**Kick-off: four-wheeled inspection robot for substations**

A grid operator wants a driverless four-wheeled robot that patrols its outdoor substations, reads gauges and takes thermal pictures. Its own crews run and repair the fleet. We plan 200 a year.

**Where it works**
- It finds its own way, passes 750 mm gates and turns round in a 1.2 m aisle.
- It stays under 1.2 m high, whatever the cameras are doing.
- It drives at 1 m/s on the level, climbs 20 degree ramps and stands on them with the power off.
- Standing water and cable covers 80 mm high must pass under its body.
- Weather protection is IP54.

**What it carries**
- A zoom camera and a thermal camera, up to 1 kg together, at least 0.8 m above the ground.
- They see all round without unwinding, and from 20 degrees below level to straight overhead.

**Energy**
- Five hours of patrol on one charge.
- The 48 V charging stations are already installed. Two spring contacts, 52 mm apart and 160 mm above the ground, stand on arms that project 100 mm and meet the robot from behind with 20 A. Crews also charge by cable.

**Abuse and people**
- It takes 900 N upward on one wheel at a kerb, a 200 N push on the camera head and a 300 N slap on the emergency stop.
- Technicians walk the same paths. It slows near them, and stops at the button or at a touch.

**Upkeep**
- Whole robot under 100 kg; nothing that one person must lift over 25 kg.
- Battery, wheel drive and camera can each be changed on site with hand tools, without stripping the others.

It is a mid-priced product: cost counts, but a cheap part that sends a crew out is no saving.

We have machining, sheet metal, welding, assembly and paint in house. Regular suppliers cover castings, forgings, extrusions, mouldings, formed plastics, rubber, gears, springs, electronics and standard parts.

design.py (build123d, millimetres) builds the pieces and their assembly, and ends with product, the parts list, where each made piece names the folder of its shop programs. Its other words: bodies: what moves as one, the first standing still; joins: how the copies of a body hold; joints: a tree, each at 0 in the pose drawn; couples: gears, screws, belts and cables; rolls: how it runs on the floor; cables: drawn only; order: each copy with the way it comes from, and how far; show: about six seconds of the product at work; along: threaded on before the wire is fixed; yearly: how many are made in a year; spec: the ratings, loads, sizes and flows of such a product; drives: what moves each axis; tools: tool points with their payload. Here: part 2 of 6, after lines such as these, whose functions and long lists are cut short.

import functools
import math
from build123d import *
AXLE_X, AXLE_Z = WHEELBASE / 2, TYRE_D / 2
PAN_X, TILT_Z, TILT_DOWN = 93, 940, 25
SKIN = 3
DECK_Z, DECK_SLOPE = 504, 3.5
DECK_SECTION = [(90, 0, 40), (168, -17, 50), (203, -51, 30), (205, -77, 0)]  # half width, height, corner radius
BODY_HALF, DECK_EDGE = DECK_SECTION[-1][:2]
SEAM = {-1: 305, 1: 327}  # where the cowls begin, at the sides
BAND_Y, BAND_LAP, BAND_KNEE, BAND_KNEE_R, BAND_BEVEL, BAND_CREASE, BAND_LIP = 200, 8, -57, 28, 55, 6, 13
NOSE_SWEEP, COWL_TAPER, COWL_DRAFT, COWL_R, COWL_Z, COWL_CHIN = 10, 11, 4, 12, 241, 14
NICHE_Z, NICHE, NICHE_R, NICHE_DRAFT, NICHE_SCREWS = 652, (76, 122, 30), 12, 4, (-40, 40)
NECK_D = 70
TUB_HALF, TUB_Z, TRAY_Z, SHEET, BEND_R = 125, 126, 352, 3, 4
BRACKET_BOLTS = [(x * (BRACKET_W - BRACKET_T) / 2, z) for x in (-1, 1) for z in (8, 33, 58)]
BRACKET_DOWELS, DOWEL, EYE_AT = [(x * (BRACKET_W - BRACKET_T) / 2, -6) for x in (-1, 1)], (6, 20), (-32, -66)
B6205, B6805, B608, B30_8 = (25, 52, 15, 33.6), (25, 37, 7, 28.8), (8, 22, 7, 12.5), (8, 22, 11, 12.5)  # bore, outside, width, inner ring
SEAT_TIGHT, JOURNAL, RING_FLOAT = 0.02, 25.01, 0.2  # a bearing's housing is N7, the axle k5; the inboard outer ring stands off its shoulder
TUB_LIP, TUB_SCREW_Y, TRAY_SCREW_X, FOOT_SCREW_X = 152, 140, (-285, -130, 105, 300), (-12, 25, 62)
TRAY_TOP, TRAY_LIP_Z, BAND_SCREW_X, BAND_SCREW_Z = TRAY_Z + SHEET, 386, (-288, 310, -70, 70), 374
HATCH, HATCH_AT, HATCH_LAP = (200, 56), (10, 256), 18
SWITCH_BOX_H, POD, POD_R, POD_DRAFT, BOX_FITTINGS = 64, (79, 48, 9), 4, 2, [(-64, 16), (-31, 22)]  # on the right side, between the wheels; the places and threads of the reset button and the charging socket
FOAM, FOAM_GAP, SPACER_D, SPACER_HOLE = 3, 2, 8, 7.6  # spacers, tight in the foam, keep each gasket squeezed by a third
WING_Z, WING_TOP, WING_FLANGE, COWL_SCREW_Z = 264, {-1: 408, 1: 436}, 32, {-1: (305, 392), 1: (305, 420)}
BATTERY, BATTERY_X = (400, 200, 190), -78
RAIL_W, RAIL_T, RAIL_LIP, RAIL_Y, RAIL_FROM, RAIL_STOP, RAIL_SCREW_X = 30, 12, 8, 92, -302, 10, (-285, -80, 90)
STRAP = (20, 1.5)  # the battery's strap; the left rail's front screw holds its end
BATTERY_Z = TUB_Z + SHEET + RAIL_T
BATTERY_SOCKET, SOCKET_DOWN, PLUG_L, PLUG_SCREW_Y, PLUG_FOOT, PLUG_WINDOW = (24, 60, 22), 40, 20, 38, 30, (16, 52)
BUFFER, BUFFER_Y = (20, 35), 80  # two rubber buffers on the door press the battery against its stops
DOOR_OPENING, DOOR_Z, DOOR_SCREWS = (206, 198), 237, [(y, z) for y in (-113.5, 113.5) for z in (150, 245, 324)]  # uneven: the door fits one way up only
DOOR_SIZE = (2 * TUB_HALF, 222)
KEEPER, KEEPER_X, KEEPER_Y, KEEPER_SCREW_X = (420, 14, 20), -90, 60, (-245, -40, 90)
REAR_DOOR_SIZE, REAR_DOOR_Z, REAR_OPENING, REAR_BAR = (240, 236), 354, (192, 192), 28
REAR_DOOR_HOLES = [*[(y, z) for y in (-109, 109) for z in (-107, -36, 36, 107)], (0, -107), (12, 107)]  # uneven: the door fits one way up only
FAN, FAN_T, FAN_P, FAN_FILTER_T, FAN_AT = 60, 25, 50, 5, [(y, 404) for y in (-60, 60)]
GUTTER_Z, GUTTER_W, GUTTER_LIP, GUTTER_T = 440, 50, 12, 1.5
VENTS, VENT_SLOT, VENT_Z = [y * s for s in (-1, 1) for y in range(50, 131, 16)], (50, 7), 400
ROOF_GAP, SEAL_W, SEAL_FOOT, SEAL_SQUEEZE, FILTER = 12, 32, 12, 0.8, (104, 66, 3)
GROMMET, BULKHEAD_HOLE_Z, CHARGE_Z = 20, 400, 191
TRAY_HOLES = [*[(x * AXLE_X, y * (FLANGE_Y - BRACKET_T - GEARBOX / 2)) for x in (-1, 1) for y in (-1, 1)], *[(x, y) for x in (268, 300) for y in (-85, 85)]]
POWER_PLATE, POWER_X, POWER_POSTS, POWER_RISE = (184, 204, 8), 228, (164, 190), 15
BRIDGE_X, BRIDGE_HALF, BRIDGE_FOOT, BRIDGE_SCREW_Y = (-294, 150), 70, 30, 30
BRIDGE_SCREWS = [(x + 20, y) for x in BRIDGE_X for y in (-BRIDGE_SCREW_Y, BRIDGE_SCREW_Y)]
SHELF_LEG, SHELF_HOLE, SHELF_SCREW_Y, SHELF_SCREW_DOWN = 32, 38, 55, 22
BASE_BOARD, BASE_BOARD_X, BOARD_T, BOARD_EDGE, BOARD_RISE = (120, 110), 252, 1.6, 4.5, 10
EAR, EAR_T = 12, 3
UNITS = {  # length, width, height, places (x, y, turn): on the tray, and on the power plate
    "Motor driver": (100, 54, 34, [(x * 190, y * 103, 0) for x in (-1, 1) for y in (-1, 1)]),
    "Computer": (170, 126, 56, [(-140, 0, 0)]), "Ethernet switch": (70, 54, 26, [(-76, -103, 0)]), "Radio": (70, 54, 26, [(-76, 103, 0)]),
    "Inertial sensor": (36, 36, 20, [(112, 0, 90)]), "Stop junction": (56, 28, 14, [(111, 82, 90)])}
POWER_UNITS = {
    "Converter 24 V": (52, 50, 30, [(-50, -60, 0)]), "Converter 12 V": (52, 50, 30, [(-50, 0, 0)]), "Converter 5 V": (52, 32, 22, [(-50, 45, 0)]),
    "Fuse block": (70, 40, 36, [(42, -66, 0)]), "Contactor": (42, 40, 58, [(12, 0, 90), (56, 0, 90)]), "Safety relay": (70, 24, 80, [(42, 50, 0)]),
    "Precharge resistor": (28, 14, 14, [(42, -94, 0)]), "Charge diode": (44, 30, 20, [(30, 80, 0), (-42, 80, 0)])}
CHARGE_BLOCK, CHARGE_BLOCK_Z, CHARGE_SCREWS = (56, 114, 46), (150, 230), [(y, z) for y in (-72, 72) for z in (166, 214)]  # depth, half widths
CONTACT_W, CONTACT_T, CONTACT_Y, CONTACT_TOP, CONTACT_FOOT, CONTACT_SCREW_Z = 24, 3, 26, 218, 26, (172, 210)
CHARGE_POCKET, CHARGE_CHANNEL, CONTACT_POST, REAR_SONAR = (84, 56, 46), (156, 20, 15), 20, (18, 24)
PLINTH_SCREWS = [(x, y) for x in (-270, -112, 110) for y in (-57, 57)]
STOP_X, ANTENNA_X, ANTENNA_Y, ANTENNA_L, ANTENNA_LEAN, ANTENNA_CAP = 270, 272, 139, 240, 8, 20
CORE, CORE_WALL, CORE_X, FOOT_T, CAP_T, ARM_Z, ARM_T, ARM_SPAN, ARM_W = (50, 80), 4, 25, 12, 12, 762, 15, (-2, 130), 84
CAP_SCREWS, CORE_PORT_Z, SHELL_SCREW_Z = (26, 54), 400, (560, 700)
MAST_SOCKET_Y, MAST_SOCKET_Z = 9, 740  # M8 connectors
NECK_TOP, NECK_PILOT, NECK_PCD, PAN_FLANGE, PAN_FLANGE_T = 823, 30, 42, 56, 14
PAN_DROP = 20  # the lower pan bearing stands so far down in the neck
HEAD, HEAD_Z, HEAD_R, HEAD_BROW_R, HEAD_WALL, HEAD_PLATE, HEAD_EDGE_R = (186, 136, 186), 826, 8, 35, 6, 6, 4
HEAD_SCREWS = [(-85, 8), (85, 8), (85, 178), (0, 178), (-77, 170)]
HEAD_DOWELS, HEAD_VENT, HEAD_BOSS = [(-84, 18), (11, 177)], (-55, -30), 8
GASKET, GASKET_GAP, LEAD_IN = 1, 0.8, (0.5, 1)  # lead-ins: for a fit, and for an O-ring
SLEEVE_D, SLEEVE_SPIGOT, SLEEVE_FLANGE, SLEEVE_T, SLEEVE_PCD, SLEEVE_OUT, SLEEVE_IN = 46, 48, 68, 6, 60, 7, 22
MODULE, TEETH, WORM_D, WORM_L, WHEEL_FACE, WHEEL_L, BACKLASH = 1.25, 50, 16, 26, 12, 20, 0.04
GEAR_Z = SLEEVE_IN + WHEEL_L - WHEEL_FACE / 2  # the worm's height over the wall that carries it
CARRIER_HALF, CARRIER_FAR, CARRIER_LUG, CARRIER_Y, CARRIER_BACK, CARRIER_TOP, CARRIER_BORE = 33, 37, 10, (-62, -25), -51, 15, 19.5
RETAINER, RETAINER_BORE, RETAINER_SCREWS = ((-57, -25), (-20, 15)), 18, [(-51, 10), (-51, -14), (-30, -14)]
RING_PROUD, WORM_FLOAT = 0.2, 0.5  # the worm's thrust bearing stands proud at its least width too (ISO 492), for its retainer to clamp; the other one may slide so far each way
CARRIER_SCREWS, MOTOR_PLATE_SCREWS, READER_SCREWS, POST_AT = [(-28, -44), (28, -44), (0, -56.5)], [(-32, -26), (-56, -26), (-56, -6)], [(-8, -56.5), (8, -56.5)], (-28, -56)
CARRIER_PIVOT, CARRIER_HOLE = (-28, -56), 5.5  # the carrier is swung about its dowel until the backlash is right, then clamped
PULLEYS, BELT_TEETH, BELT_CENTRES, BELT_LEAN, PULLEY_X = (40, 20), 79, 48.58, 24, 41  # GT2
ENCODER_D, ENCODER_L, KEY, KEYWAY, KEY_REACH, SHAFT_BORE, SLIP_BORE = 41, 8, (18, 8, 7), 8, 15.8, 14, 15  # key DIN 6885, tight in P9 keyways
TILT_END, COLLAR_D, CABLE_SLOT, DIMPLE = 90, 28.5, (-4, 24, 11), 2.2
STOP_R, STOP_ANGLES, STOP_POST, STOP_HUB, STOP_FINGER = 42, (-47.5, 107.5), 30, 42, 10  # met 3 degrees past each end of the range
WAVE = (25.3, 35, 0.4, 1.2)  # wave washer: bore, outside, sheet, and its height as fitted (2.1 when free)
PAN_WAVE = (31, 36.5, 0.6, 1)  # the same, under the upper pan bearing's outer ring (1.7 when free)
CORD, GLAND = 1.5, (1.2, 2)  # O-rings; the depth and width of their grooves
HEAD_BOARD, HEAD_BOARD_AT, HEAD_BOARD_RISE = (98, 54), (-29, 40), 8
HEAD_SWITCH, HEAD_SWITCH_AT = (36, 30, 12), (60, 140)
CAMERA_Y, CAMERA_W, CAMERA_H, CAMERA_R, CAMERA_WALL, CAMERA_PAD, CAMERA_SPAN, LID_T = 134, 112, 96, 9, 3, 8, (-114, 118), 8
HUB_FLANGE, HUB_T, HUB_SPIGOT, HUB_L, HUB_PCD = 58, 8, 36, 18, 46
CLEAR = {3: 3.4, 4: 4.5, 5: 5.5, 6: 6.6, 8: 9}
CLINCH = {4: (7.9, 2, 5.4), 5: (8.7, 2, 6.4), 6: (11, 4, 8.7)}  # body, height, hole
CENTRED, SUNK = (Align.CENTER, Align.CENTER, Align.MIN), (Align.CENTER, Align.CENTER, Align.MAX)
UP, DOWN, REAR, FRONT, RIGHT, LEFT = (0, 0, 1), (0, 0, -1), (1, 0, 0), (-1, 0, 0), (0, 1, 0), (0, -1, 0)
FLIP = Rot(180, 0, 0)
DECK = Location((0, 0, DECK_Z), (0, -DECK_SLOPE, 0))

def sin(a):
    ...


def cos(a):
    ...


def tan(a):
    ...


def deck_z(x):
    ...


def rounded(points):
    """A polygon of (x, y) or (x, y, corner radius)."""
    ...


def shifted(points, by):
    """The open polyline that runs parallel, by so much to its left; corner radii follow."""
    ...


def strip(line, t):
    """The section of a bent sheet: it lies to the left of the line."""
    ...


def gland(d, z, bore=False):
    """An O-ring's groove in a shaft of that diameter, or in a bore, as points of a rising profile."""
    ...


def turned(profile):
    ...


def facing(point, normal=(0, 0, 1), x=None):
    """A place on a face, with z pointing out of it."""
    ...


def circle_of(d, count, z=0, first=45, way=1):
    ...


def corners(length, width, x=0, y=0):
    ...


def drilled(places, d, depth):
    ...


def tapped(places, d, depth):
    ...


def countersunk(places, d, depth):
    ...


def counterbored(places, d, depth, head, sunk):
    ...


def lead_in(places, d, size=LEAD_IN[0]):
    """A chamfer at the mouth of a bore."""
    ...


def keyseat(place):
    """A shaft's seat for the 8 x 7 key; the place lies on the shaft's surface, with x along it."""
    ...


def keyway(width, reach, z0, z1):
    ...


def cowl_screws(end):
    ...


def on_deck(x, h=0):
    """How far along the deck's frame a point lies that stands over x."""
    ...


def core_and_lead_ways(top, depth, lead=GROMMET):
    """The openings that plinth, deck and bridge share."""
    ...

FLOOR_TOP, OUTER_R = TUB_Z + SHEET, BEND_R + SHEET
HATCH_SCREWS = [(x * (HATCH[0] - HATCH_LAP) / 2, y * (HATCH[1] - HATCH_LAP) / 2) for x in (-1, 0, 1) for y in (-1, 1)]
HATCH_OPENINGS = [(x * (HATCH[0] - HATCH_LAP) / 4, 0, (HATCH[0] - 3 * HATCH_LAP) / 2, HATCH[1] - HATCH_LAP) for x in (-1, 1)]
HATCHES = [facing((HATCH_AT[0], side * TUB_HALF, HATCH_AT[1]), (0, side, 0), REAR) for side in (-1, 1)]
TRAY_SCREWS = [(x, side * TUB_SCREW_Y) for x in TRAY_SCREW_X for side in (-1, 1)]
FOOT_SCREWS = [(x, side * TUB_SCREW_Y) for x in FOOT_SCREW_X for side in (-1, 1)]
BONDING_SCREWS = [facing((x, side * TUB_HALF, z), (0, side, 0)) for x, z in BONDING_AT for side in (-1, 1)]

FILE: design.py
def cut_out(place, openings, depth):
    """Rounded openings (x, y, width, height) in a face."""
    with BuildSketch(Plane(place)) as sketch:
        for x, y, *size in openings:
            with Locations((x, y)):
                RectangleRounded(*size, 5)
    extrude(sketch.sketch, amount=-depth, mode=Mode.SUBTRACT)


def tub_half():
    """The halves are welded together along the floor."""
    with BuildPart() as tub:
        with BuildSketch(Plane.YZ.offset(-SEAM[-1])):
            add(strip([(0, TUB_Z, 0), (TUB_HALF, TUB_Z, OUTER_R), (TUB_HALF, TRAY_Z - SHEET, BEND_R), (TUB_LIP, TRAY_Z - SHEET, 0)], SHEET))
        extrude(amount=SEAM[-1] + SEAM[1])
        drilled([facing((end * AXLE_X + x, TUB_HALF, AXLE_Z + z), RIGHT) for end in (-1, 1) for x, z in BRACKET_BOLTS + BRACKET_DOWELS], 7, SHEET)
        drilled([Pos(x, TUB_SCREW_Y, TRAY_Z) for x in TRAY_SCREW_X + FOOT_SCREW_X], CLINCH[6][2], SHEET)
        drilled([Pos(x, RAIL_Y, FLOOR_TOP) for x in RAIL_SCREW_X], CLEAR[5], SHEET)
        drilled([Pos(x, y, FLOOR_TOP) for x, y in corners(*POWER_POSTS, POWER_X) if y > 0], CLEAR[4], SHEET)
        drilled([HATCHES[1] * Pos(x, y) for x, y in HATCH_SCREWS] + BONDING_SCREWS[1::2], CLINCH[4][2], SHEET)
        cut_out(HATCHES[1], HATCH_OPENINGS, SHEET)
    return tub.part


def make_right_tub_half():
    with BuildPart() as tub:
        add(tub_half())
    return tub.part


def make_left_tub_half():
    with BuildPart() as tub:
        add(mirror(tub_half(), Plane.XZ, mode=Mode.PRIVATE))
    return tub.part


def lid(size, screws, t, openings=()):
    """A flat cover; or, with openings, its gasket, which holds a spacer at each screw."""
    with BuildPart() as part:
        with BuildSketch():
            RectangleRounded(*size, 6)
        extrude(amount=t)
        drilled([Pos(x, y, t) for x, y in screws], SPACER_HOLE if openings else CLEAR[4], t)
        if openings:
            cut_out(Pos(0, 0, t), openings, t)
    return part.part


def make_service_cover():
    return lid(HATCH, HATCH_SCREWS, SHEET)


def switch_pods(inset=0):
    with BuildPart() as pods:
        with BuildSketch():
            with Locations(*[opening[:2] for opening in HATCH_OPENINGS]):
                RectangleRounded(POD[0] - 2 * inset, POD[1] - 2 * inset, POD[2] - inset)
        extrude(amount=SWITCH_BOX_H - inset, taper=POD_DRAFT)
        fillet(pods.edges().group_by(Axis.Z)[-1], POD_R - inset)
    return pods.part


def make_switch_box():
    """Takes the right service cover's place: a pod for the main switch, and one for the reset button and the charging socket."""
    with BuildPart() as box:
        add(lid(HATCH, HATCH_SCREWS, SHEET))
        add(switch_pods())
        add(switch_pods(SHEET), mode=Mode.SUBTRACT)
        drilled([Pos(HATCH_OPENINGS[1][0], 0, SWITCH_BOX_H)], 22.3, SHEET)  # for a 22 mm switch
        for x, d in BOX_FITTINGS:
            drilled([Pos(x, 0, SWITCH_BOX_H)], d + 0.3, SHEET)
    return box.part


def make_service_gasket():
    return lid(HATCH, HATCH_SCREWS, FOAM, HATCH_OPENINGS)


DOOR = facing((-SEAM[-1] - SHEET, 0, DOOR_Z), FRONT, LEFT)
DOOR_HOLES = [(y, z - DOOR_Z) for y, z in DOOR_SCREWS]


def ear_holes(length):
    return [Pos(way * (length + EAR) / 2, 0) for way in (-1, 1)]


def make_battery_door():
    with BuildPart() as door:
        add(lid(DOOR_SIZE, DOOR_HOLES, SHEET))
        drilled([Pos(side * BUFFER_Y, 0, SHEET) for side in (-1, 1)], CLEAR[4], SHEET)
    return door.part


def make_door_gasket():
    return lid(DOOR_SIZE, DOOR_HOLES, FOAM, [(0, 0, *DOOR_OPENING)])


def on_bulkhead(end, y, z):
    return facing((end * (SEAM[end] + SHEET), y, z), (end, 0, 0), (0, end, 0))


REAR_DOOR = on_bulkhead(1, 0, REAR_DOOR_Z)
ON_REAR_DOOR = REAR_DOOR * Pos(0, 0, FOAM_GAP + SHEET)
GUTTER_HOLES = [(y, z) for y, z in REAR_DOOR_HOLES if z > GUTTER_Z - REAR_DOOR_Z]
REAR_WINDOWS = [(0, way * (REAR_OPENING[1] + REAR_BAR) / 4, REAR_OPENING[0], (REAR_OPENING[1] - REAR_BAR) / 2) for way in (-1, 1)]
FAN_HOLES = [(y, z - REAR_DOOR_Z) for y, z in FAN_AT]
FAN_SCREWS = [p for y, z in FAN_HOLES for p in corners(FAN_P, FAN_P, y, z)[::3]]
SHELF_SCREWS = [facing((x, side * SHELF_SCREW_Y, deck_z(leg) - SHELF_SCREW_DOWN), way) for x, leg, way in ((BRIDGE_X[1] - SHEET, BRIDGE_X[1], FRONT), (SEAM[1] + SHEET, SEAM[1], REAR)) for side in (-1, 1)]


def make_rear_door():
    """Carries the fans, and opens on the fuses and contactors below the tray, and on the controller board above it."""
    with BuildPart() as door:
        add(lid(REAR_DOOR_SIZE, REAR_DOOR_HOLES, SHEET))
        drilled([Pos(y, z, SHEET) for y, z in FAN_HOLES], FAN - 3, SHEET)
        drilled([Pos(y, z, SHEET) for y, z in FAN_SCREWS], CLINCH[4][2], SHEET)
        drilled([Pos(0, BULKHEAD_HOLE_Z - REAR_DOOR_Z, SHEET)], GROMMET, SHEET)
    return door.part


def make_rear_gasket():
    return lid(REAR_DOOR_SIZE, REAR_DOOR_HOLES, FOAM, [(0, 0, *REAR_OPENING)])


def make_rain_gutter():
    """Hangs on the rear door, under the seam of deck and cowl, and spills at its open ends, 30 beyond the fans."""
    x, r = ON_REAR_DOOR.position.X, 2 + GUTTER_T
    line = [(x, REAR_DOOR_Z + REAR_DOOR_SIZE[1] / 2, 0), (x, GUTTER_Z, r), (x + GUTTER_W, GUTTER_Z, r), (x + GUTTER_W, GUTTER_Z + GUTTER_LIP, 0)]
    with BuildPart() as gutter:
        with BuildSketch(Plane.XZ):
            add(strip(line, GUTTER_T))
        extrude(amount=REAR_DOOR_SIZE[0] / 2, both=True)
        drilled([ON_REAR_DOOR * Pos(y, z, GUTTER_T) for y, z in GUTTER_HOLES], CLEAR[4], GUTTER_T)
    return gutter.part


def deck_section(inset):
    """The right half of the deck's section, from the middle outward."""
    return shifted([(0, 0, 0), *DECK_SECTION], -inset)[1:]


def bulkhead(end):
    """Closes the tub and the electronics bay; its wings carry the cowl."""
    y = BODY_HALF + 1 - SKIN / cos(COWL_TAPER)
    roof = [(a, deck_z(end * SEAM[end]) + h, 10) for a, h, _ in deck_section(ROOF_GAP)[:3]]
    wing = [(end * SEAM[end], y, OUTER_R), (end * (SEAM[end] + WING_FLANGE), y - WING_FLANGE * tan(COWL_TAPER), 0)]
    line = [(a, -b, r) for a, b, r in wing[::-1]] + wing
    half = [(TUB_HALF, TUB_Z, OUTER_R), (TUB_HALF, WING_Z, 4), (y + 5, WING_Z), (y + 5, WING_TOP[end]), (roof[2][0] - 4, WING_TOP[end], 4), (roof[2][0] - 4, *roof[2][1:]), *roof[1::-1]]
    with BuildPart() as wall:
        with BuildSketch():
            add(strip(line[::-end], SHEET))
        extrude(amount=600)
        with BuildSketch(Plane.YZ):
            add(rounded(half + [(-p[0], *p[1:]) for p in half[::-1]]))
        extrude(amount=end * 400, mode=Mode.INTERSECT)
        drilled([at * Pos(0, 0, -SKIN) for at in cowl_screws(end)], CLINCH[4][2], SHEET)
        drilled([on_bulkhead(end, 0, BULKHEAD_HOLE_Z if end < 0 else CHARGE_Z)], GROMMET, SHEET)
        if end < 0:
            with BuildSketch(Plane(DOOR)):
                RectangleRounded(*DOOR_OPENING, 4)
                with Locations(*[(y, VENT_Z - DOOR_Z) for y in VENTS]):
                    SlotOverall(*VENT_SLOT, rotation=90)
            extrude(amount=-SHEET, mode=Mode.SUBTRACT)
            drilled([on_bulkhead(end, *p) for p in DOOR_SCREWS], CLINCH[4][2], SHEET)
        else:
            cut_out(REAR_DOOR, REAR_WINDOWS, SHEET)
            drilled([REAR_DOOR * Pos(y, z) for y, z in REAR_DOOR_HOLES], CLINCH[4][2], SHEET)
            drilled(SHELF_SCREWS[2:], 5, SHEET)
            drilled([on_bulkhead(end, *p) for p in CHARGE_SCREWS], CLEAR[5], SHEET)
    return wall.part


def make_front_bulkhead():
    return bulkhead(-1)


def make_rear_bulkhead():
    return bulkhead(1)


def bay_seal(end):
    """Foam on a bulkhead, which deck, side bands and the tray's end squeeze; y = 0 is the deck's top."""
    floor, lap, band = TRAY_Z - deck_z(end * SEAM[end]), DECK_EDGE + BAND_LAP + 0.5, BAND_Y - SKIN + SEAL_SQUEEZE
    outer, inner = deck_section(SKIN - SEAL_SQUEEZE), [(a, h, max(r, 0)) for a, h, r in deck_section(SKIN + SEAL_W)[:3]]
    half = [*outer[:3], (outer[3][0] - 0.6, lap), (band, lap), (band, floor), (TUB_HALF - SHEET, floor), (TUB_HALF - SHEET, floor + SEAL_FOOT), (inner[2][0], floor + SEAL_FOOT, 5), *inner[::-1]]
    with BuildPart() as seal:
        with BuildSketch():
            add(rounded(half + [(-p[0], *p[1:]) for p in half[::-1]]))
        extrude(amount=FOAM)
        if end > 0:
            drilled([Pos(side * SHELF_SCREW_Y, -SHELF_SCREW_DOWN, FOAM) for side in (-1, 1)], SPACER_HOLE, FOAM)
    return seal.part


def make_front_bay_seal():
    return bay_seal(-1)


def make_rear_bay_seal():
    return bay_seal(1)


def make_filter_mat():
    with BuildPart() as mat:
        with BuildSketch():
            RectangleRounded(*FILTER[:2], 5)
        extrude(amount=FILTER[2])
    return mat.part


RAIL_TO = BATTERY_X + BATTERY[0] / 2 + RAIL_STOP


def rail(side):
    """The battery slides on it, between the lips, up to the stop."""
    with BuildPart() as part:
        with Locations((RAIL_FROM, 0, 0)):
            Box(RAIL_TO - RAIL_FROM, RAIL_W, RAIL_T + RAIL_LIP, align=(Align.MIN, Align.CENTER, Align.MIN))
        edge, stop = side * (BATTERY[1] / 2 + 0.5 - RAIL_Y), RAIL_TO - RAIL_STOP + 0.2
        with BuildSketch(Plane.XY.offset(RAIL_T)):
            add(rounded([(RAIL_FROM - 5, edge + side * 3), (RAIL_FROM + 15, edge), (stop, edge, 5.5), (stop, -side * RAIL_W), (RAIL_FROM - 5, -side * RAIL_W)]))
        extrude(amount=RAIL_LIP, mode=Mode.SUBTRACT)
        drilled([Pos(x, 0, RAIL_T) for x in RAIL_SCREW_X], 5, RAIL_T)
        if side < 0:
            with Locations((RAIL_SCREW_X[0], 0, 0)):
                Box(STRAP[0] + 0.5, 2 * RAIL_W, STRAP[1], align=CENTRED, mode=Mode.SUBTRACT)  # for the strap's end
    return part.part


def make_left_rail():
    return rail(-1)


def make_right_rail():
    return rail(1)


def make_battery_keeper():
    """Hangs under the tray, 1 mm over the whole length of the battery; its chamfer leads the battery in."""
    with BuildPart() as keeper:
        with BuildSketch():
            RectangleRounded(*KEEPER[:2], 6)
        extrude(amount=KEEPER[2])
        chamfer(keeper.edges().group_by(Axis.Z)[-1], 3)
        drilled([Pos(x - KEEPER_X, 0, KEEPER[2]) for x in KEEPER_SCREW_X], 5, KEEPER[2])
    return keeper.part


KEEPER_SCREWS = [Pos(x, side * KEEPER_Y, TRAY_TOP) for side in (-1, 1) for x in KEEPER_SCREW_X]
PLUG_X, PLUG_Z = BATTERY_X + (BATTERY[0] + BATTERY_SOCKET[0]) / 2 + PLUG_L, BATTERY_Z + BATTERY[2] - SOCKET_DOWN
BATTERY_PLUG = facing((PLUG_X, 0, PLUG_Z), FRONT, UP)
PLUG_SEATS = [at for side in (-1, 1) for at in (BATTERY_PLUG * Pos(0, side * PLUG_SCREW_Y), Pos(PLUG_X - PLUG_FOOT / 2 - 1, side * PLUG_SCREW_Y, TRAY_Z))]


def make_plug_bracket():
    """Hangs under the tray, and holds the connector onto which the battery slides."""
    x = PLUG_X + SHEET
    with BuildPart() as bracket:
        with BuildSketch(Plane.XZ):
            add(strip([(x, PLUG_Z - 18, 0), (x, TRAY_Z, OUTER_R), (x - PLUG_FOOT, TRAY_Z, 0)], SHEET))
        extrude(amount=PLUG_SCREW_Y + 10, both=True)
        drilled(PLUG_SEATS, CLINCH[4][2], SHEET)
        cut_out(BATTERY_PLUG, [(0, 0, *PLUG_WINDOW)], SHEET)
    return bracket.part


def unit_places(units, name):
    return [Location((x, y, 0), (0, 0, turn)) for x, y, turn in units[name][3]]


def unit_screws(units):
    return [at * hole for name, size in units.items() for at in unit_places(units, name) for hole in ear_holes(size[0])]


def board_holes(size, x=0, y=0):
    return corners(size[0] - 2 * BOARD_EDGE, size[1] - 2 * BOARD_EDGE, x, y)


def make_power_plate():
    with BuildPart() as plate:
        with BuildSketch():
            RectangleRounded(*POWER_PLATE[:2], 6)
        extrude(amount=POWER_PLATE[2])
        drilled([Pos(0, 0, POWER_PLATE[2]) * at for at in unit_screws(POWER_UNITS)], 4, POWER_PLATE[2])
        drilled([Pos(x, y, POWER_PLATE[2]) for x, y in corners(*POWER_POSTS)], CLEAR[4], POWER_PLATE[2])
    return plate.part


BAND_SCREWS = [facing((x, side * BAND_Y, BAND_SCREW_Z), (0, side, 0)) for side in (-1, 1) for x in BAND_SCREW_X]
TRAY_NUTS = [Pos(0, 0, TRAY_TOP) * at for at in unit_screws(UNITS) + [Pos(x, y) for x, y in BRIDGE_SCREWS]]


def make_tray():
    y, gap = BAND_Y - SKIN, FOAM - SEAL_SQUEEZE
    with BuildPart() as tray:
        with BuildSketch(Plane.YZ.offset(gap - SEAM[-1])):
            add(strip([(-y, TRAY_LIP_Z, 0), (-y, TRAY_Z, OUTER_R), (y, TRAY_Z, OUTER_R), (y, TRAY_LIP_Z, 0)], SHEET))
        extrude(amount=SEAM[-1] + SEAM[1] - 2 * gap)
        drilled(KEEPER_SCREWS, CLEAR[5], SHEET)
        drilled([at * Pos(0, 0, SHEET) for at in PLUG_SEATS[1::2]], CLEAR[4], SHEET)
        drilled([Pos(x, y, TRAY_TOP) for x, y in TRAY_SCREWS + FOOT_SCREWS], 7, SHEET)
        drilled([Pos(x, y, TRAY_TOP) for x, y in TRAY_HOLES], GROMMET, SHEET)
        drilled(TRAY_NUTS + [at * Pos(0, 0, -SKIN) for at in BAND_SCREWS], CLINCH[4][2], SHEET)
        drilled([Pos(x, y, TRAY_TOP) for x, y in board_holes(BASE_BOARD, BASE_BOARD_X)], CLEAR[3], SHEET)
    return tray.part


BRIDGE_WAYS = [facing((x, 0, BULKHEAD_HOLE_Z), (way, 0, 0)) for x, way in zip(BRIDGE_X, (-1, 1))]
COMPUTER_SCREWS = [tuple((at * hole).position)[:2] for at in unit_places(UNITS, "Computer") for hole in ear_holes(UNITS["Computer"][0])]


def make_bridge():
    """Carries the deck, plinth and lidar over the computer; drawn in the deck's frame."""
    (x0, x1), under = BRIDGE_X, SKIN / cos(DECK_SLOPE)
    line = [(x1 + BRIDGE_FOOT, TRAY_TOP + SHEET, 0), (x1, TRAY_TOP + SHEET, BEND_R), (x1, deck_z(x1) - under, OUTER_R), (x0, deck_z(x0) - under, OUTER_R), (x0, TRAY_TOP, OUTER_R), (x0 + BRIDGE_FOOT, TRAY_TOP, 0)]
    with BuildPart() as bridge:
        with BuildSketch(Plane(DECK.inverse() * Plane.XZ.location)):
            add(strip(line, SHEET))
        extrude(amount=BRIDGE_HALF, both=True)
        core_and_lead_ways(0, 10, GROMMET + 7)
        drilled([Pos(x, y) for x, y in PLINTH_SCREWS], CLINCH[5][2], 10)
        drilled([DECK.inverse() * Pos(x, y, TRAY_TOP + SHEET) for x, y in BRIDGE_SCREWS], 5, SHEET)
        drilled([DECK.inverse() * at for at in BRIDGE_WAYS], GROMMET, SHEET)
        drilled([Pos(on_deck(x, -SKIN), y) for x, y in BRIDGE_SCREWS[:2] + COMPUTER_SCREWS], 12, 10)  # for the driver
        drilled([DECK.inverse() * at for at in SHELF_SCREWS[:2]], 5, SHEET)
    return bridge.part


SHELF_NUTS = [at * Pos(0, 0, -SHEET - gap) for at, gap in zip(SHELF_SCREWS, (0, 0, FOAM_GAP, FOAM_GAP))]


def make_stop_shelf():
    """Backs the deck where a hand strikes the stop button; drawn in the deck's frame."""
    x0, x1, under = BRIDGE_X[1], SEAM[1] - FOAM_GAP, SKIN / cos(DECK_SLOPE)
    line = [(x1, deck_z(x1) - SHELF_LEG, 0), (x1, deck_z(x1) - under, OUTER_R), (x0, deck_z(x0) - under, OUTER_R), (x0, deck_z(x0) - SHELF_LEG, 0)]
    with BuildPart() as shelf:
        with BuildSketch(Plane(DECK.inverse() * Plane.XZ.location)):
            add(strip(line, SHEET))
        extrude(amount=BRIDGE_HALF, both=True)
        drilled([Pos(STOP_X, 0)], SHELF_HOLE, 10)
        drilled([DECK.inverse() * at for at in SHELF_NUTS], CLINCH[4][2], SHEET)
    return shelf.part


CHARGE_X = SEAM[1] + SHEET
CHARGE = Pos(CHARGE_X, 0, CHARGE_BLOCK_Z[0])
CHARGE_PLAN = [(0, -CHARGE_BLOCK[1]), (12, -CHARGE_BLOCK[1], 6), (CHARGE_BLOCK[0], -CHARGE_BLOCK[2], 10), (CHARGE_BLOCK[0], CHARGE_BLOCK[2], 10), (12, CHARGE_BLOCK[1], 6), (0, CHARGE_BLOCK[1])]
CONTACT_SCREWS = [facing((CHARGE_BLOCK[0], side * CONTACT_Y, z - CHARGE_BLOCK_Z[0]), REAR) for side in (-1, 1) for z in CONTACT_SCREW_Z]
CONTACT_POSTS = [facing((CHARGE_BLOCK[0], side * CONTACT_Y, CHARGE_Z - CHARGE_BLOCK_Z[0]), REAR, (0, -side, 0)) for side in (-1, 1)]
REAR_SONARS = [facing(((x0 + x1) / 2, side * (y0 + y1) / 2, CHARGE_Z - CHARGE_BLOCK_Z[0]), (y1 - y0, side * (x0 - x1), 0)) for (x0, y0, _), (x1, y1, _) in [CHARGE_PLAN[3:5]] for side in (-1, 1)]
REAR_SONARS += [facing((CHARGE_BLOCK[0], 0, CHARGE_Z - CHARGE_BLOCK_Z[0]), REAR, RIGHT)]  # looks straight astern from between the contacts


def make_charge_block():
    with BuildPart() as block:
        with BuildSketch():
            add(rounded(CHARGE_PLAN))
        extrude(amount=CHARGE_BLOCK_Z[1] - CHARGE_BLOCK_Z[0])
        with BuildSketch(Plane.YZ):
            with Locations((0, sum(CONTACT_SCREW_Z) / 2 - CHARGE_BLOCK_Z[0])):
                RectangleRounded(*CHARGE_POCKET[:2], 9)
        extrude(amount=CHARGE_POCKET[2], mode=Mode.SUBTRACT)
        with BuildSketch(Plane.YZ):
            with Locations((0, CHARGE_Z - CHARGE_BLOCK_Z[0])):
                SlotOverall(*CHARGE_CHANNEL[:2])
        extrude(amount=CHARGE_CHANNEL[2], mode=Mode.SUBTRACT)
        drilled(CONTACT_SCREWS, CLEAR[4], 12)
        drilled(CONTACT_POSTS, 9, 12)
        drilled(REAR_SONARS, REAR_SONAR[0] + 0.2, REAR_SONAR[1] + 6)
        tapped([facing((0, y, z - CHARGE_BLOCK_Z[0]), FRONT) for y, z in CHARGE_SCREWS], 5, 15)
    return block.part


def make_charge_contact():
    x, low = CHARGE_BLOCK[0] + CONTACT_T, -CONTACT_T - 5
    with BuildPart() as contact:
        with BuildSketch(Plane.XZ):
            add(strip([(x - CONTACT_FOOT, low, 0), (x, low, 2.5 * CONTACT_T), (x, CONTACT_TOP - CHARGE_BLOCK_Z[0], 0)], CONTACT_T))
        extrude(amount=CONTACT_W / 2, both=True)
        countersunk([facing((x, 0, z - CHARGE_BLOCK_Z[0]), REAR) for z in (*CONTACT_SCREW_Z, CHARGE_Z)], 4, CONTACT_T)
    return contact.part


# ================================================================ pedestal core
CORE_Z = TRAY_TOP + FOOT_T
CORE_L = ARM_Z - CAP_T - CORE_Z
MAST_SOCKETS = [facing((CORE[0] / 2, side * MAST_SOCKET_Y, MAST_SOCKET_Z - CORE_Z), REAR, UP) for side in (-1, 1)]


def make_core_foot():
    with BuildPart() as foot:
        with BuildSketch():
            RectangleRounded(100, 2 * TUB_LIP, 8)
        extrude(amount=FOOT_T)
        drilled([Pos(x - CORE_X, y, FOOT_T) for x, y in FOOT_SCREWS], CLEAR[6], FOOT_T)
    return foot.part


def make_core_tube():
    with BuildPart() as tube:
        with BuildSketch():
            Rectangle(*CORE)
            Rectangle(CORE[0] - 2 * CORE_WALL, CORE[1] - 2 * CORE_WALL, mode=Mode.SUBTRACT)
        extrude(amount=CORE_L)
        drilled([facing((CORE[0] / 2, 0, CORE_PORT_Z - CORE_Z), REAR)], GROMMET, CORE_WALL)
        drilled(MAST_SOCKETS, 8, CORE_WALL)
        drilled([facing((0, side * CORE[1] / 2, z - CORE_Z), (0, side, 0)) for side in (-1, 1) for z in SHELL_SCREW_Z], 4, CORE_WALL)
        drilled([facing((CORE[0] / 2, 0, NICHE_Z + z - CORE_Z), REAR) for z in NICHE_SCREWS], 4, CORE_WALL)
    return tube.part


def make_core_cap():
    with BuildPart() as cap:
        with BuildSketch():
            RectangleRounded(*CORE, 2)
        extrude(amount=CAP_T)
        drilled([Pos(x, y, CAP_T) for x, y in corners(*CAP_SCREWS)], 6, CAP_T)
    return cap.part


def make_head_arm():
    """Reaches back from the core's top to the pan axis, which is its origin."""
    with BuildPart() as arm:
        with BuildSketch():
            add(rounded([(x - PAN_X, y * ARM_W / 2, r) for x, y, r in ((ARM_SPAN[0], -1, 6), (ARM_SPAN[1], -1, 25), (ARM_SPAN[1], 1, 25), (ARM_SPAN[0], 1, 6))]))
        extrude(amount=ARM_T)
        drilled([Pos(0, 0, ARM_T)], NECK_PILOT, ARM_T)
        lead_in([Pos(0, 0, ARM_T)], NECK_PILOT)
        drilled(circle_of(NECK_PCD, 4, ARM_T), CLEAR[5], ARM_T)
        counterbored([Pos(x, y, ARM_T) for x, y in corners(*CAP_SCREWS, CORE_X - PAN_X)], 6, ARM_T, 11, 6.5)
    return arm.part


NECK_L = NECK_TOP - ARM_Z - ARM_T
NECK_FLOOR = NECK_L - PAN_DROP - PAN_FLANGE_T
NECK_PROFILE = [(11, -4, 1), (NECK_PILOT / 2 - 0.03, -4, 0.5), (NECK_PILOT / 2 - 0.03, 0), (NECK_D / 2, 0, 0.5), (NECK_D / 2, NECK_L, 1), (PAN_FLANGE / 2, NECK_L, 0.5),
                (PAN_FLANGE / 2, NECK_FLOOR), (11, NECK_FLOOR, 0.5)]


def make_neck():
    with BuildPart() as neck:
        add(turned(NECK_PROFILE))
        drilled(circle_of(NECK_PCD, 4, NECK_FLOOR), CLEAR[5], NECK_L)
        drilled([facing((0, NECK_D / 2, NECK_L - PAN_DROP + 1.5), RIGHT)], 3, 10)  # drain
    return neck.part


# ================================================================ head
# Both worm drives are drawn about the wheel's axis z, with the worm along x on the -y side.
HELIX = math.degrees(math.asin(MODULE / WORM_D))
LEAD, WHEEL_R = math.pi * MODULE / cos(HELIX), MODULE * TEETH / cos(HELIX) / 2
WORM_Y = -round(WHEEL_R + WORM_D / 2, 2)
MOTOR_AT = (WORM_Y - BELT_CENTRES * sin(BELT_LEAN), BELT_CENTRES * cos(BELT_LEAN))
HEAD_INSIDE = HEAD[1] / 2 - HEAD_PLATE
PAN_GEAR = facing((PAN_X, 0, HEAD_Z + HEAD_PLATE + GEAR_Z), UP, RIGHT)
TILT_GEAR = facing((PAN_X, HEAD_INSIDE - GEAR_Z, TILT_Z), LEFT, DOWN)
HEAD_AT, TILT = Pos(PAN_X, 0, HEAD_Z), Location((PAN_X, 0, TILT_Z), (0, -TILT_DOWN, 0))
SIDE_PLATES = {side: facing((PAN_X, side * HEAD_INSIDE, HEAD_Z), (0, side, 0), (-side, 0, 0)) for side in (-1, 1)}
HEAD_BOARD_PLACE = facing((PAN_X + HEAD_BOARD_AT[0], HEAD_INSIDE - HEAD_BOARD_RISE, HEAD_Z + HEAD_BOARD_AT[1]), LEFT, REAR)
STOP_POSTS = [facing((PAN_X + STOP_R * sin(a), -HEAD_INSIDE, TILT_Z + STOP_R * cos(a)), RIGHT) for a in STOP_ANGLES]


def wall_screws(gear, points):
    """Screws that come through the 6 mm wall under a worm drive."""
    return [gear * facing((x, y, -GEAR_Z - HEAD_PLATE), DOWN) for x, y in points]


SLEEVE_HOLES = [tuple(at.position)[:2] for at in circle_of(SLEEVE_PCD, 4)]
LEFT_GEAR = facing((PAN_X, GEAR_Z - HEAD_INSIDE, TILT_Z), RIGHT, DOWN)
BOARD_POST_SCREWS = [HEAD_BOARD_PLACE * facing((x, y, -HEAD_BOARD_RISE - HEAD_PLATE), DOWN) for x, y in board_holes(HEAD_BOARD)]
STOP_SCREWS = [at * Pos(0, 0, -HEAD_PLATE) * FLIP for at in STOP_POSTS]

HEAD_SWITCH_PLACE = facing((PAN_X + HEAD_SWITCH_AT[0], HEAD_INSIDE, HEAD_Z + HEAD_SWITCH_AT[1]), LEFT, UP)
HEAD_SWITCH_SCREWS = [HEAD_SWITCH_PLACE * at * Pos(0, 0, -HEAD_PLATE) * FLIP for at in ear_holes(HEAD_SWITCH[0])]
VENT = facing((*HEAD_VENT, 0), DOWN)


def head_outline(hollow=True, way=1):
    """The head's section: x from the pan axis, y up from its floor."""
    half, high = HEAD[0] / 2, HEAD[2]
    with BuildSketch() as outline:
        add(rounded([(-way * half, 0, HEAD_R), (way * half, 0, HEAD_R), (way * half, high, HEAD_R), (-way * half, high, HEAD_BROW_R)]))
        if hollow:
            x, top, boss = half - HEAD_WALL, high - HEAD_WALL, HEAD_BOSS
            add(rounded([(-x, 23, 1), (boss - x, 23, 4), (boss - x, HEAD_PLATE, 1), (x - boss, HEAD_PLATE, 1), (x - boss, 14, 4), (x, 14, 1), (x, top - boss, 1), (x - boss, top - boss, 4), (x - boss, top, 1),
                         (16, top, 1), (16, top - boss, 4), (-6, top - boss, 4), (-6, top, 1), (-58, top, 2), (-x, top - 29, 2)]), mode=Mode.SUBTRACT)
    return outline.sketch


def seal_line(way=1):
    """The O-ring's line, along the middle of the head frame's wall."""
    half, high, inset = HEAD[0] / 2 - HEAD_WALL / 2, HEAD[2] - HEAD_WALL / 2, HEAD_WALL / 2
    return rounded([(-way * half, inset, HEAD_R - inset), (way * half, inset, HEAD_R - inset), (way * half, high, HEAD_R - inset), (-way * half, high, HEAD_BROW_R - inset)])


def make_head_frame():
    """The side plates seat on its ends, metal on metal, each on two dowels; their O-rings still bear on a wall that is extruded 2.3 off its line."""
    own = HEAD_AT.inverse()
    with BuildPart() as frame:
        with BuildSketch(Plane.XZ):
            add(head_outline())
        extrude(amount=HEAD_INSIDE, both=True)
        drilled([FLIP], SLEEVE_SPIGOT, HEAD_PLATE)
        lead_in([Pos(0, 0, HEAD_PLATE)], SLEEVE_SPIGOT, LEAD_IN[1])
        countersunk([own * at for at in wall_screws(PAN_GEAR, SLEEVE_HOLES)], 4, HEAD_PLATE)
        drilled([own * at for at in wall_screws(PAN_GEAR, CARRIER_SCREWS)], CARRIER_HOLE, HEAD_PLATE)
        drilled([own * at for at in wall_screws(PAN_GEAR, [CARRIER_PIVOT])], 4, HEAD_PLATE)
        drilled([VENT], 6, HEAD_PLATE)
        tapped([facing((x, side * HEAD_INSIDE, z), (0, side, 0)) for side in (-1, 1) for x, z in HEAD_SCREWS], 4, 12)
        drilled([facing((x, side * HEAD_INSIDE, z), (0, side, 0)) for side in (-1, 1) for x, z in HEAD_DOWELS], 3, 7)
    return frame.part


def make_head_gasket():
    """An O-ring, as it lies in its groove."""
    path = seal_line().outer_wire()
    with BuildPart() as gasket:
        with BuildSketch(Plane(path @ 0, z_dir=path % 0)):
            Circle(CORD / 2)
        sweep(path=path)
    return gasket.part


def side_plate(side):
    own, path = SIDE_PLATES[side].inverse(), seal_line(-side).outer_wire()
    with BuildPart() as plate:
        with BuildSketch():
            add(head_outline(False, -side))
        extrude(amount=HEAD_PLATE)
        fillet(plate.edges().group_by(Axis.Z)[-1], HEAD_EDGE_R - 1)
        with BuildSketch():
            add(Face(path.offset_2d(GLAND[1] / 2), [path.offset_2d(-GLAND[1] / 2)]))
        extrude(amount=GLAND[0], both=True, mode=Mode.SUBTRACT)
        drilled([Pos(0, TILT_Z - HEAD_Z, HEAD_PLATE)], SLEEVE_SPIGOT, HEAD_PLATE)
        countersunk([Pos(-side * x, z, HEAD_PLATE) for x, z in HEAD_SCREWS], 4, HEAD_PLATE)
        lead_in([facing((0, TILT_Z - HEAD_Z, 0), DOWN)], SLEEVE_SPIGOT, LEAD_IN[1])
        drilled([facing((-side * x, z, 0), DOWN) for x, z in HEAD_DOWELS], 3.05, 3.5)
        countersunk([own * at for at in wall_screws(TILT_GEAR if side > 0 else LEFT_GEAR, SLEEVE_HOLES)], 4, HEAD_PLATE)
        if side > 0:
            countersunk([own * at for at in HEAD_SWITCH_SCREWS], 4, HEAD_PLATE)
            drilled([own * at for at in wall_screws(TILT_GEAR, CARRIER_SCREWS)], CARRIER_HOLE, HEAD_PLATE)
            drilled([own * at for at in wall_screws(TILT_GEAR, [CARRIER_PIVOT])], 4, HEAD_PLATE)
        countersunk([own * at for at in (BOARD_POST_SCREWS if side > 0 else STOP_SCREWS)], 3 if side > 0 else 6, HEAD_PLATE)
    return plate.part


def make_left_side_plate():
    return side_plate(-1)


def make_right_side_plate():
    return side_plate(1)


SLEEVE_SEATS = (1, SLEEVE_IN - B6805[2])
SLEEVE_SEAT, SLEEVE_GLAND = (B6805[1] - SEAT_TIGHT) / 2, -HEAD_PLATE / 2


def sleeve_profile(drop, seat, floor):
    """The outer end reaches further by drop; the inner bearing's seat has that radius, down to floor."""
    out, low = -SLEEVE_OUT - drop, SLEEVE_SEATS[0] - drop
    return [(20, out, 0.5), (SLEEVE_SPIGOT / 2 - 0.02, out, 0.5), *gland(SLEEVE_SPIGOT - 0.04, SLEEVE_GLAND), (SLEEVE_SPIGOT / 2 - 0.02, 0),
            (SLEEVE_FLANGE / 2, 0, 0.3), (SLEEVE_FLANGE / 2, SLEEVE_T + 2, 0.5), (SLEEVE_D / 2, SLEEVE_T + 2),
            (SLEEVE_D / 2, SLEEVE_IN, 0.5), (seat, SLEEVE_IN, 0.3), (seat, floor), (17, floor), (17, low + B6805[2]),
            (SLEEVE_SEAT, low + B6805[2]), (SLEEVE_SEAT, low, 0.3), (20, low)]


SLEEVE_PROFILE = sleeve_profile(0, SLEEVE_SEAT, SLEEVE_SEATS[1])
PAN_SLEEVE_PROFILE = sleeve_profile(PAN_DROP, B6805[1] / 2 + 0.005, SLEEVE_SEATS[1] - PAN_WAVE[3])


def bearing_sleeve(profile):
    with BuildPart() as sleeve:
        add(turned(profile))
        drilled(circle_of(SLEEVE_PCD, 4, SLEEVE_T + 2), 4, SLEEVE_T + 2)
    return sleeve.part


def make_bearing_sleeve():
    return bearing_sleeve(SLEEVE_PROFILE)


def make_pan_sleeve():
    """The lower bearing is pressed in and carries the head; the upper one slides, and a wave washer preloads both."""
    return bearing_sleeve(PAN_SLEEVE_PROFILE)


PAN_SPACER_L = SLEEVE_SEATS[1] - SLEEVE_SEATS[0] + PAN_DROP - B6805[2]
PAN_SPACER_PROFILE = [(12.55, 0, 0.3), (COLLAR_D / 2, 0), (COLLAR_D / 2, PAN_SPACER_L), (12.55, PAN_SPACER_L, 0.3)]


def make_pan_spacer():
    """Lets the nut clamp the inner rings without loading the balls."""
    with BuildPart() as spacer:
        add(turned(PAN_SPACER_PROFILE))
    return spacer.part


PAN_SHAFT_Z = NECK_TOP - PAN_DROP - PAN_FLANGE_T
PAN_SEAT = HEAD_Z + HEAD_PLATE + SLEEVE_SEATS[0] - PAN_DROP - PAN_SHAFT_Z
PAN_WHEEL = HEAD_Z + HEAD_PLATE + SLEEVE_IN - PAN_SHAFT_Z
PAN_NUT = PAN_WHEEL + WHEEL_L + ENCODER_L
PAN_SHAFT_L, PAN_RELIEF = PAN_NUT + 10, (PAN_NUT - 1.5, PAN_NUT + 1.5, 22.6)
PAN_SHAFT_PROFILE = [(SLIP_BORE / 2, 0, 1), (PAN_FLANGE / 2 - 0.02, 0, 0.5), (PAN_FLANGE / 2 - 0.02, PAN_FLANGE_T, 0.5), (14, PAN_FLANGE_T), (14, PAN_SEAT, 0.5), (12.5, PAN_SEAT), (12.5, PAN_RELIEF[0]),
                     (PAN_RELIEF[2] / 2, PAN_RELIEF[0]), (PAN_RELIEF[2] / 2, PAN_RELIEF[1]), (12.5, PAN_RELIEF[1]), (12.5, PAN_SHAFT_L, 1.2), (SLIP_BORE / 2, PAN_SHAFT_L, 0.5)]
PAN_KEY = facing((12.5, 0, PAN_WHEEL + WHEEL_L / 2), REAR, UP)


def make_pan_shaft():
    with BuildPart() as shaft:
        add(turned(PAN_SHAFT_PROFILE))
        drilled(circle_of(NECK_PCD, 4, PAN_FLANGE_T), 5, PAN_FLANGE_T)
        keyseat(PAN_KEY)
    return shaft.part


# The tilt shaft's z points to the robot's left, and its x to the cameras' underside.
TILT_SHAFT = TILT * facing((0, 0, 0), LEFT, DOWN)
TILT_SEAT = HEAD_INSIDE - SLEEVE_IN
COLLAR = (WHEEL_L + ENCODER_L - TILT_SEAT, TILT_SEAT - WHEEL_L - WAVE[3])
HUB_Y = CAMERA_Y - CAMERA_W / 2 - HUB_T
HUB_GLAND = HUB_T + CAMERA_PAD / 2
TILT_SHAFT_PROFILE = [(SHAFT_BORE / 2, -TILT_END, 1), (12.5, -TILT_END, 1), (12.5, COLLAR[0]), (COLLAR_D / 2, COLLAR[0], 0.3), (COLLAR_D / 2, COLLAR[1], 0.3),
                      (12.5, COLLAR[1]), (12.5, TILT_END, 1), (SHAFT_BORE / 2, TILT_END, 1)]
TILT_KEYS = [facing((12.5, 0, way * (TILT_SEAT - WHEEL_L / 2)), REAR, UP) for way in (-1, 1)]
DIMPLES = [facing((way * 12.5, 0, end * (HUB_Y + HUB_T / 2)), (way, 0, 0)) for way in (-1, 1) for end in (-1, 1)]


def make_tilt_shaft():
    with BuildPart() as shaft:
        add(turned(TILT_SHAFT_PROFILE))
        for at in TILT_KEYS:
            keyseat(at)
        with BuildSketch(Plane(facing((0, 0, -CABLE_SLOT[0]), FRONT, UP))):
            SlotOverall(*CABLE_SLOT[1:])
        extrude(amount=COLLAR_D, mode=Mode.SUBTRACT)
        with Locations(*DIMPLES):
            Cone(0, DIMPLE, DIMPLE, align=SUNK, mode=Mode.SUBTRACT)  # the cone points of the hubs' set screws seat here without play
    return shaft.part


def make_stop_arm():
    """Its finger meets the stop posts; its nose bears on the left bearing's inner ring."""
    with BuildPart() as arm:
        with BuildSketch() as plan:
            Circle(STOP_HUB / 2)
            with Locations((-STOP_R / 2 - 2, 0)):
                RectangleRounded(STOP_R + 4, STOP_FINGER, 2)
            fillet([v for v in plan.vertices() if abs(math.hypot(v.X, v.Y) - STOP_HUB / 2) < 0.01 and v.X < 0], 7)
        extrude(amount=WHEEL_L - 1)
        Cylinder(COLLAR_D / 2, WHEEL_L, align=CENTRED)
        drilled([Pos(0, 0, WHEEL_L)], WHEEL_BORE, WHEEL_L)
        lead_in([FLIP], WHEEL_BORE)
        keyway(KEYWAY, KEY_REACH, 0, WHEEL_L)
    return arm.part


WHEEL_BORE, WHEEL_NOSE, WHEEL_HUB, WHEEL_OUT = 25.02, WHEEL_FACE / 2 - WHEEL_L, 40, WHEEL_R + 1.5 * MODULE
WHEEL_PROFILE = [(WHEEL_BORE / 2, WHEEL_NOSE, 0.3), (COLLAR_D / 2, WHEEL_NOSE), (COLLAR_D / 2, WHEEL_NOSE + 1), (WHEEL_HUB / 2, WHEEL_NOSE + 1, 0.5), (WHEEL_HUB / 2, -WHEEL_FACE / 2), (WHEEL_OUT, -WHEEL_FACE / 2),
                 (WHEEL_OUT, WHEEL_FACE / 2), (WHEEL_BORE / 2, WHEEL_FACE / 2, 0.5)]
WHEEL_SCREW = facing((WHEEL_HUB / 2, 0, (WHEEL_NOSE + 1 - WHEEL_FACE / 2) / 2), REAR)


def make_worm_wheel():
    """Throated: its teeth wrap round the worm, and bear along a line."""
    hob = WORM_D / 2 + 1.25 * MODULE

    def flank(radius, side, z):
        """The furthest that the worm's flank reaches at this radius, as the wheel rolls past it."""
        turns = []
        for a in (k / 400 for k in range(-200, 201)):
            u = -WORM_Y - radius * math.cos(a)
            if (r := math.hypot(u, z)) <= hob:
                along = side * (LEAD / 4 + BACKLASH / 2 - (r - WORM_D / 2) * tan(20)) + LEAD * math.atan2(z, u) / math.tau
                turns.append(side * (a - (radius * math.sin(a) - along) / WHEEL_R))
        turn = side * max(turns) + math.pi / TEETH
        return radius * math.cos(turn), radius * math.sin(turn)

    with BuildPart() as gap:
        for z in (k * (WHEEL_FACE + 0.2) / 6 for k in range(-3, 4)):
            root = -WORM_Y - math.sqrt(hob ** 2 - z ** 2) + 0.1
            radii = [root + (WHEEL_OUT + 0.1 - root) * k / 4 for k in range(5)]
            with BuildSketch(Plane.XY.offset(z)):
                with BuildLine():
                    for side in (-1, 1):
                        Spline([flank(r, side, z) for r in radii])
                    for r in radii[::4]:
                        Line(flank(r, -1, z), flank(r, 1, z))
                make_face()
        loft()
    with BuildPart() as wheel:
        add(turned(WHEEL_PROFILE))
        Torus(-WORM_Y, WORM_D / 2 - MODULE, mode=Mode.SUBTRACT)
        keyway(KEYWAY, KEY_REACH, WHEEL_NOSE, WHEEL_FACE / 2)
        drilled([WHEEL_SCREW], 4, WHEEL_HUB / 2 - KEY_REACH + 1)
        with PolarLocations(0, TEETH):
            add(gap.part, mode=Mode.SUBTRACT)
    return wheel.part


# At the far end a nut clamps a double-row angular contact bearing on the worm's shoulder, and that takes the thrust both ways.
# At the pulley a 608 stands between shoulder and clip, and slides in its bore.
WORM_SHOULDERS, WORM_NECK = (B30_8[2] - CARRIER_FAR - RING_PROUD, CARRIER_HALF - WORM_FLOAT - B608[2]), 11
WORM_ENDS, WORM_RELIEF = (-CARRIER_FAR - 6, PULLEY_X + 17), (-CARRIER_FAR - 0.5, -CARRIER_FAR + 1.5, 6.5)
CLIP, CLIP_AT = (7.6, 0.9), WORM_SHOULDERS[1] + B608[2]
WORM_PROFILE = [(0, WORM_ENDS[0]), (4, WORM_ENDS[0], 0.6), (4, WORM_RELIEF[0]), (WORM_RELIEF[2] / 2, WORM_RELIEF[0]), (WORM_RELIEF[2] / 2, WORM_RELIEF[1]), (4, WORM_RELIEF[1]), (4, WORM_SHOULDERS[0]), (WORM_NECK / 2, WORM_SHOULDERS[0]),
                (WORM_NECK / 2, -WORM_L / 2), (WORM_D / 2 + MODULE, -WORM_L / 2, 2), (WORM_D / 2 + MODULE, WORM_L / 2, 2), (WORM_NECK / 2, WORM_L / 2), (WORM_NECK / 2, WORM_SHOULDERS[1]), (4, WORM_SHOULDERS[1]),
                (4, CLIP_AT), (CLIP[0] / 2, CLIP_AT), (CLIP[0] / 2, CLIP_AT + CLIP[1]), (4, CLIP_AT + CLIP[1]), (4, WORM_ENDS[1], 0.5), (0, WORM_ENDS[1])]
WORM_ROOT = WORM_D / 2 - 1.25 * MODULE
WORM_TIP = LEAD / 2 - 2 * 1.25 * MODULE * tan(20)  # the groove's width at its root
WORM_FLAT = (PULLEY_X - 1, PULLEY_X + 8, 3.5)


def make_worm():
    """Single start, right hand; a crest points along x at its middle."""
    out, start = WORM_D / 2 + MODULE + 0.3, -4.5 * LEAD
    with BuildPart() as groove:
        with BuildLine():
            Helix(LEAD, LEAD, WORM_D / 2, center=(0, 0, start))
        with BuildSketch(Plane.XZ):
            add(rounded([(r, start + way * (WORM_TIP / 2 + (r - WORM_ROOT) * tan(20))) for r, way in ((WORM_ROOT, -1), (out, -1), (out, 1), (WORM_ROOT, 1))]))
        sweep(is_frenet=True)
    with BuildPart() as worm:
        add(turned(WORM_PROFILE).rotate(Axis.Z, 90))
        for k in range(9):
            with Locations((0, 0, k * LEAD)):
                add(groove.part, mode=Mode.SUBTRACT)
        with Locations((WORM_FLAT[2], 0, WORM_FLAT[0])):
            Box(2, 8, WORM_FLAT[1] - WORM_FLAT[0], align=(Align.MIN, Align.CENTER, Align.MIN), mode=Mode.SUBTRACT)
    return worm.part


CARRIER_BORES = [(-1, CARRIER_FAR, B30_8[1] - SEAT_TIGHT / 2, B30_8[2] - RING_PROUD), (1, CARRIER_HALF, B608[1] + SEAT_TIGHT / 2, B608[2] + 2 * WORM_FLOAT)]  # end, its face, seat, depth


def make_worm_carrier():
    (y0, y1), x = CARRIER_Y, CARRIER_HALF - CARRIER_LUG
    with BuildPart() as carrier:
        with BuildSketch(Plane.XY.offset(-GEAR_Z)):
            add(rounded([(-CARRIER_FAR, y0), (CARRIER_HALF, y0), (CARRIER_HALF, y1), (x, y1, 3), (x, CARRIER_BACK, 6.5), (-x, CARRIER_BACK, 6.5), (-x, y1, 3), (-CARRIER_FAR, y1)]))
        extrude(amount=GEAR_Z + CARRIER_TOP)
        for way, face, d, depth in CARRIER_BORES:
            end = [facing((way * face, WORM_Y, 0), (way, 0, 0))]
            drilled(end, CARRIER_BORE, face)
            drilled(end, d, depth)
            lead_in(end, d)
        tapped([facing((-CARRIER_FAR, b, z), FRONT) for b, z in RETAINER_SCREWS], 3, 8)
        drilled([facing((*CARRIER_PIVOT, -GEAR_Z), DOWN)], 4.05, 7)
        tapped([facing((a, b, -GEAR_Z), DOWN) for a, b in CARRIER_SCREWS], 4, 9.5)
        tapped([facing((CARRIER_HALF, b, z), REAR) for b, z in MOTOR_PLATE_SCREWS if b < CARRIER_BACK], 4, 8.5)
        drilled([facing((CARRIER_HALF, b, z), REAR) for b, z in MOTOR_PLATE_SCREWS if b > CARRIER_BACK], 4, CARRIER_LUG)
        tapped([Pos(a, b, CARRIER_TOP) for a, b in [*READER_SCREWS, POST_AT]], 3, 7)
    return carrier.part


MOTOR_PLATE, RETAINER_AT = (facing((x, 0, 0), REAR, RIGHT) for x in (CARRIER_HALF, -CARRIER_FAR - RING_PROUD - SHEET))


def make_bearing_retainer():
    """Clamps the outer ring of the worm's thrust bearing on the carrier's shoulder."""
    (y0, y1), (z0, z1) = RETAINER
    with BuildPart() as plate:
        with BuildSketch():
            with Locations(((y0 + y1) / 2, (z0 + z1) / 2)):
                RectangleRounded(y1 - y0, z1 - z0, 4)
        extrude(amount=SHEET)
        drilled([Pos(WORM_Y, 0, SHEET)], RETAINER_BORE, SHEET)
        drilled([Pos(y, z, SHEET) for y, z in RETAINER_SCREWS], CLEAR[3], SHEET)
    return plate.part
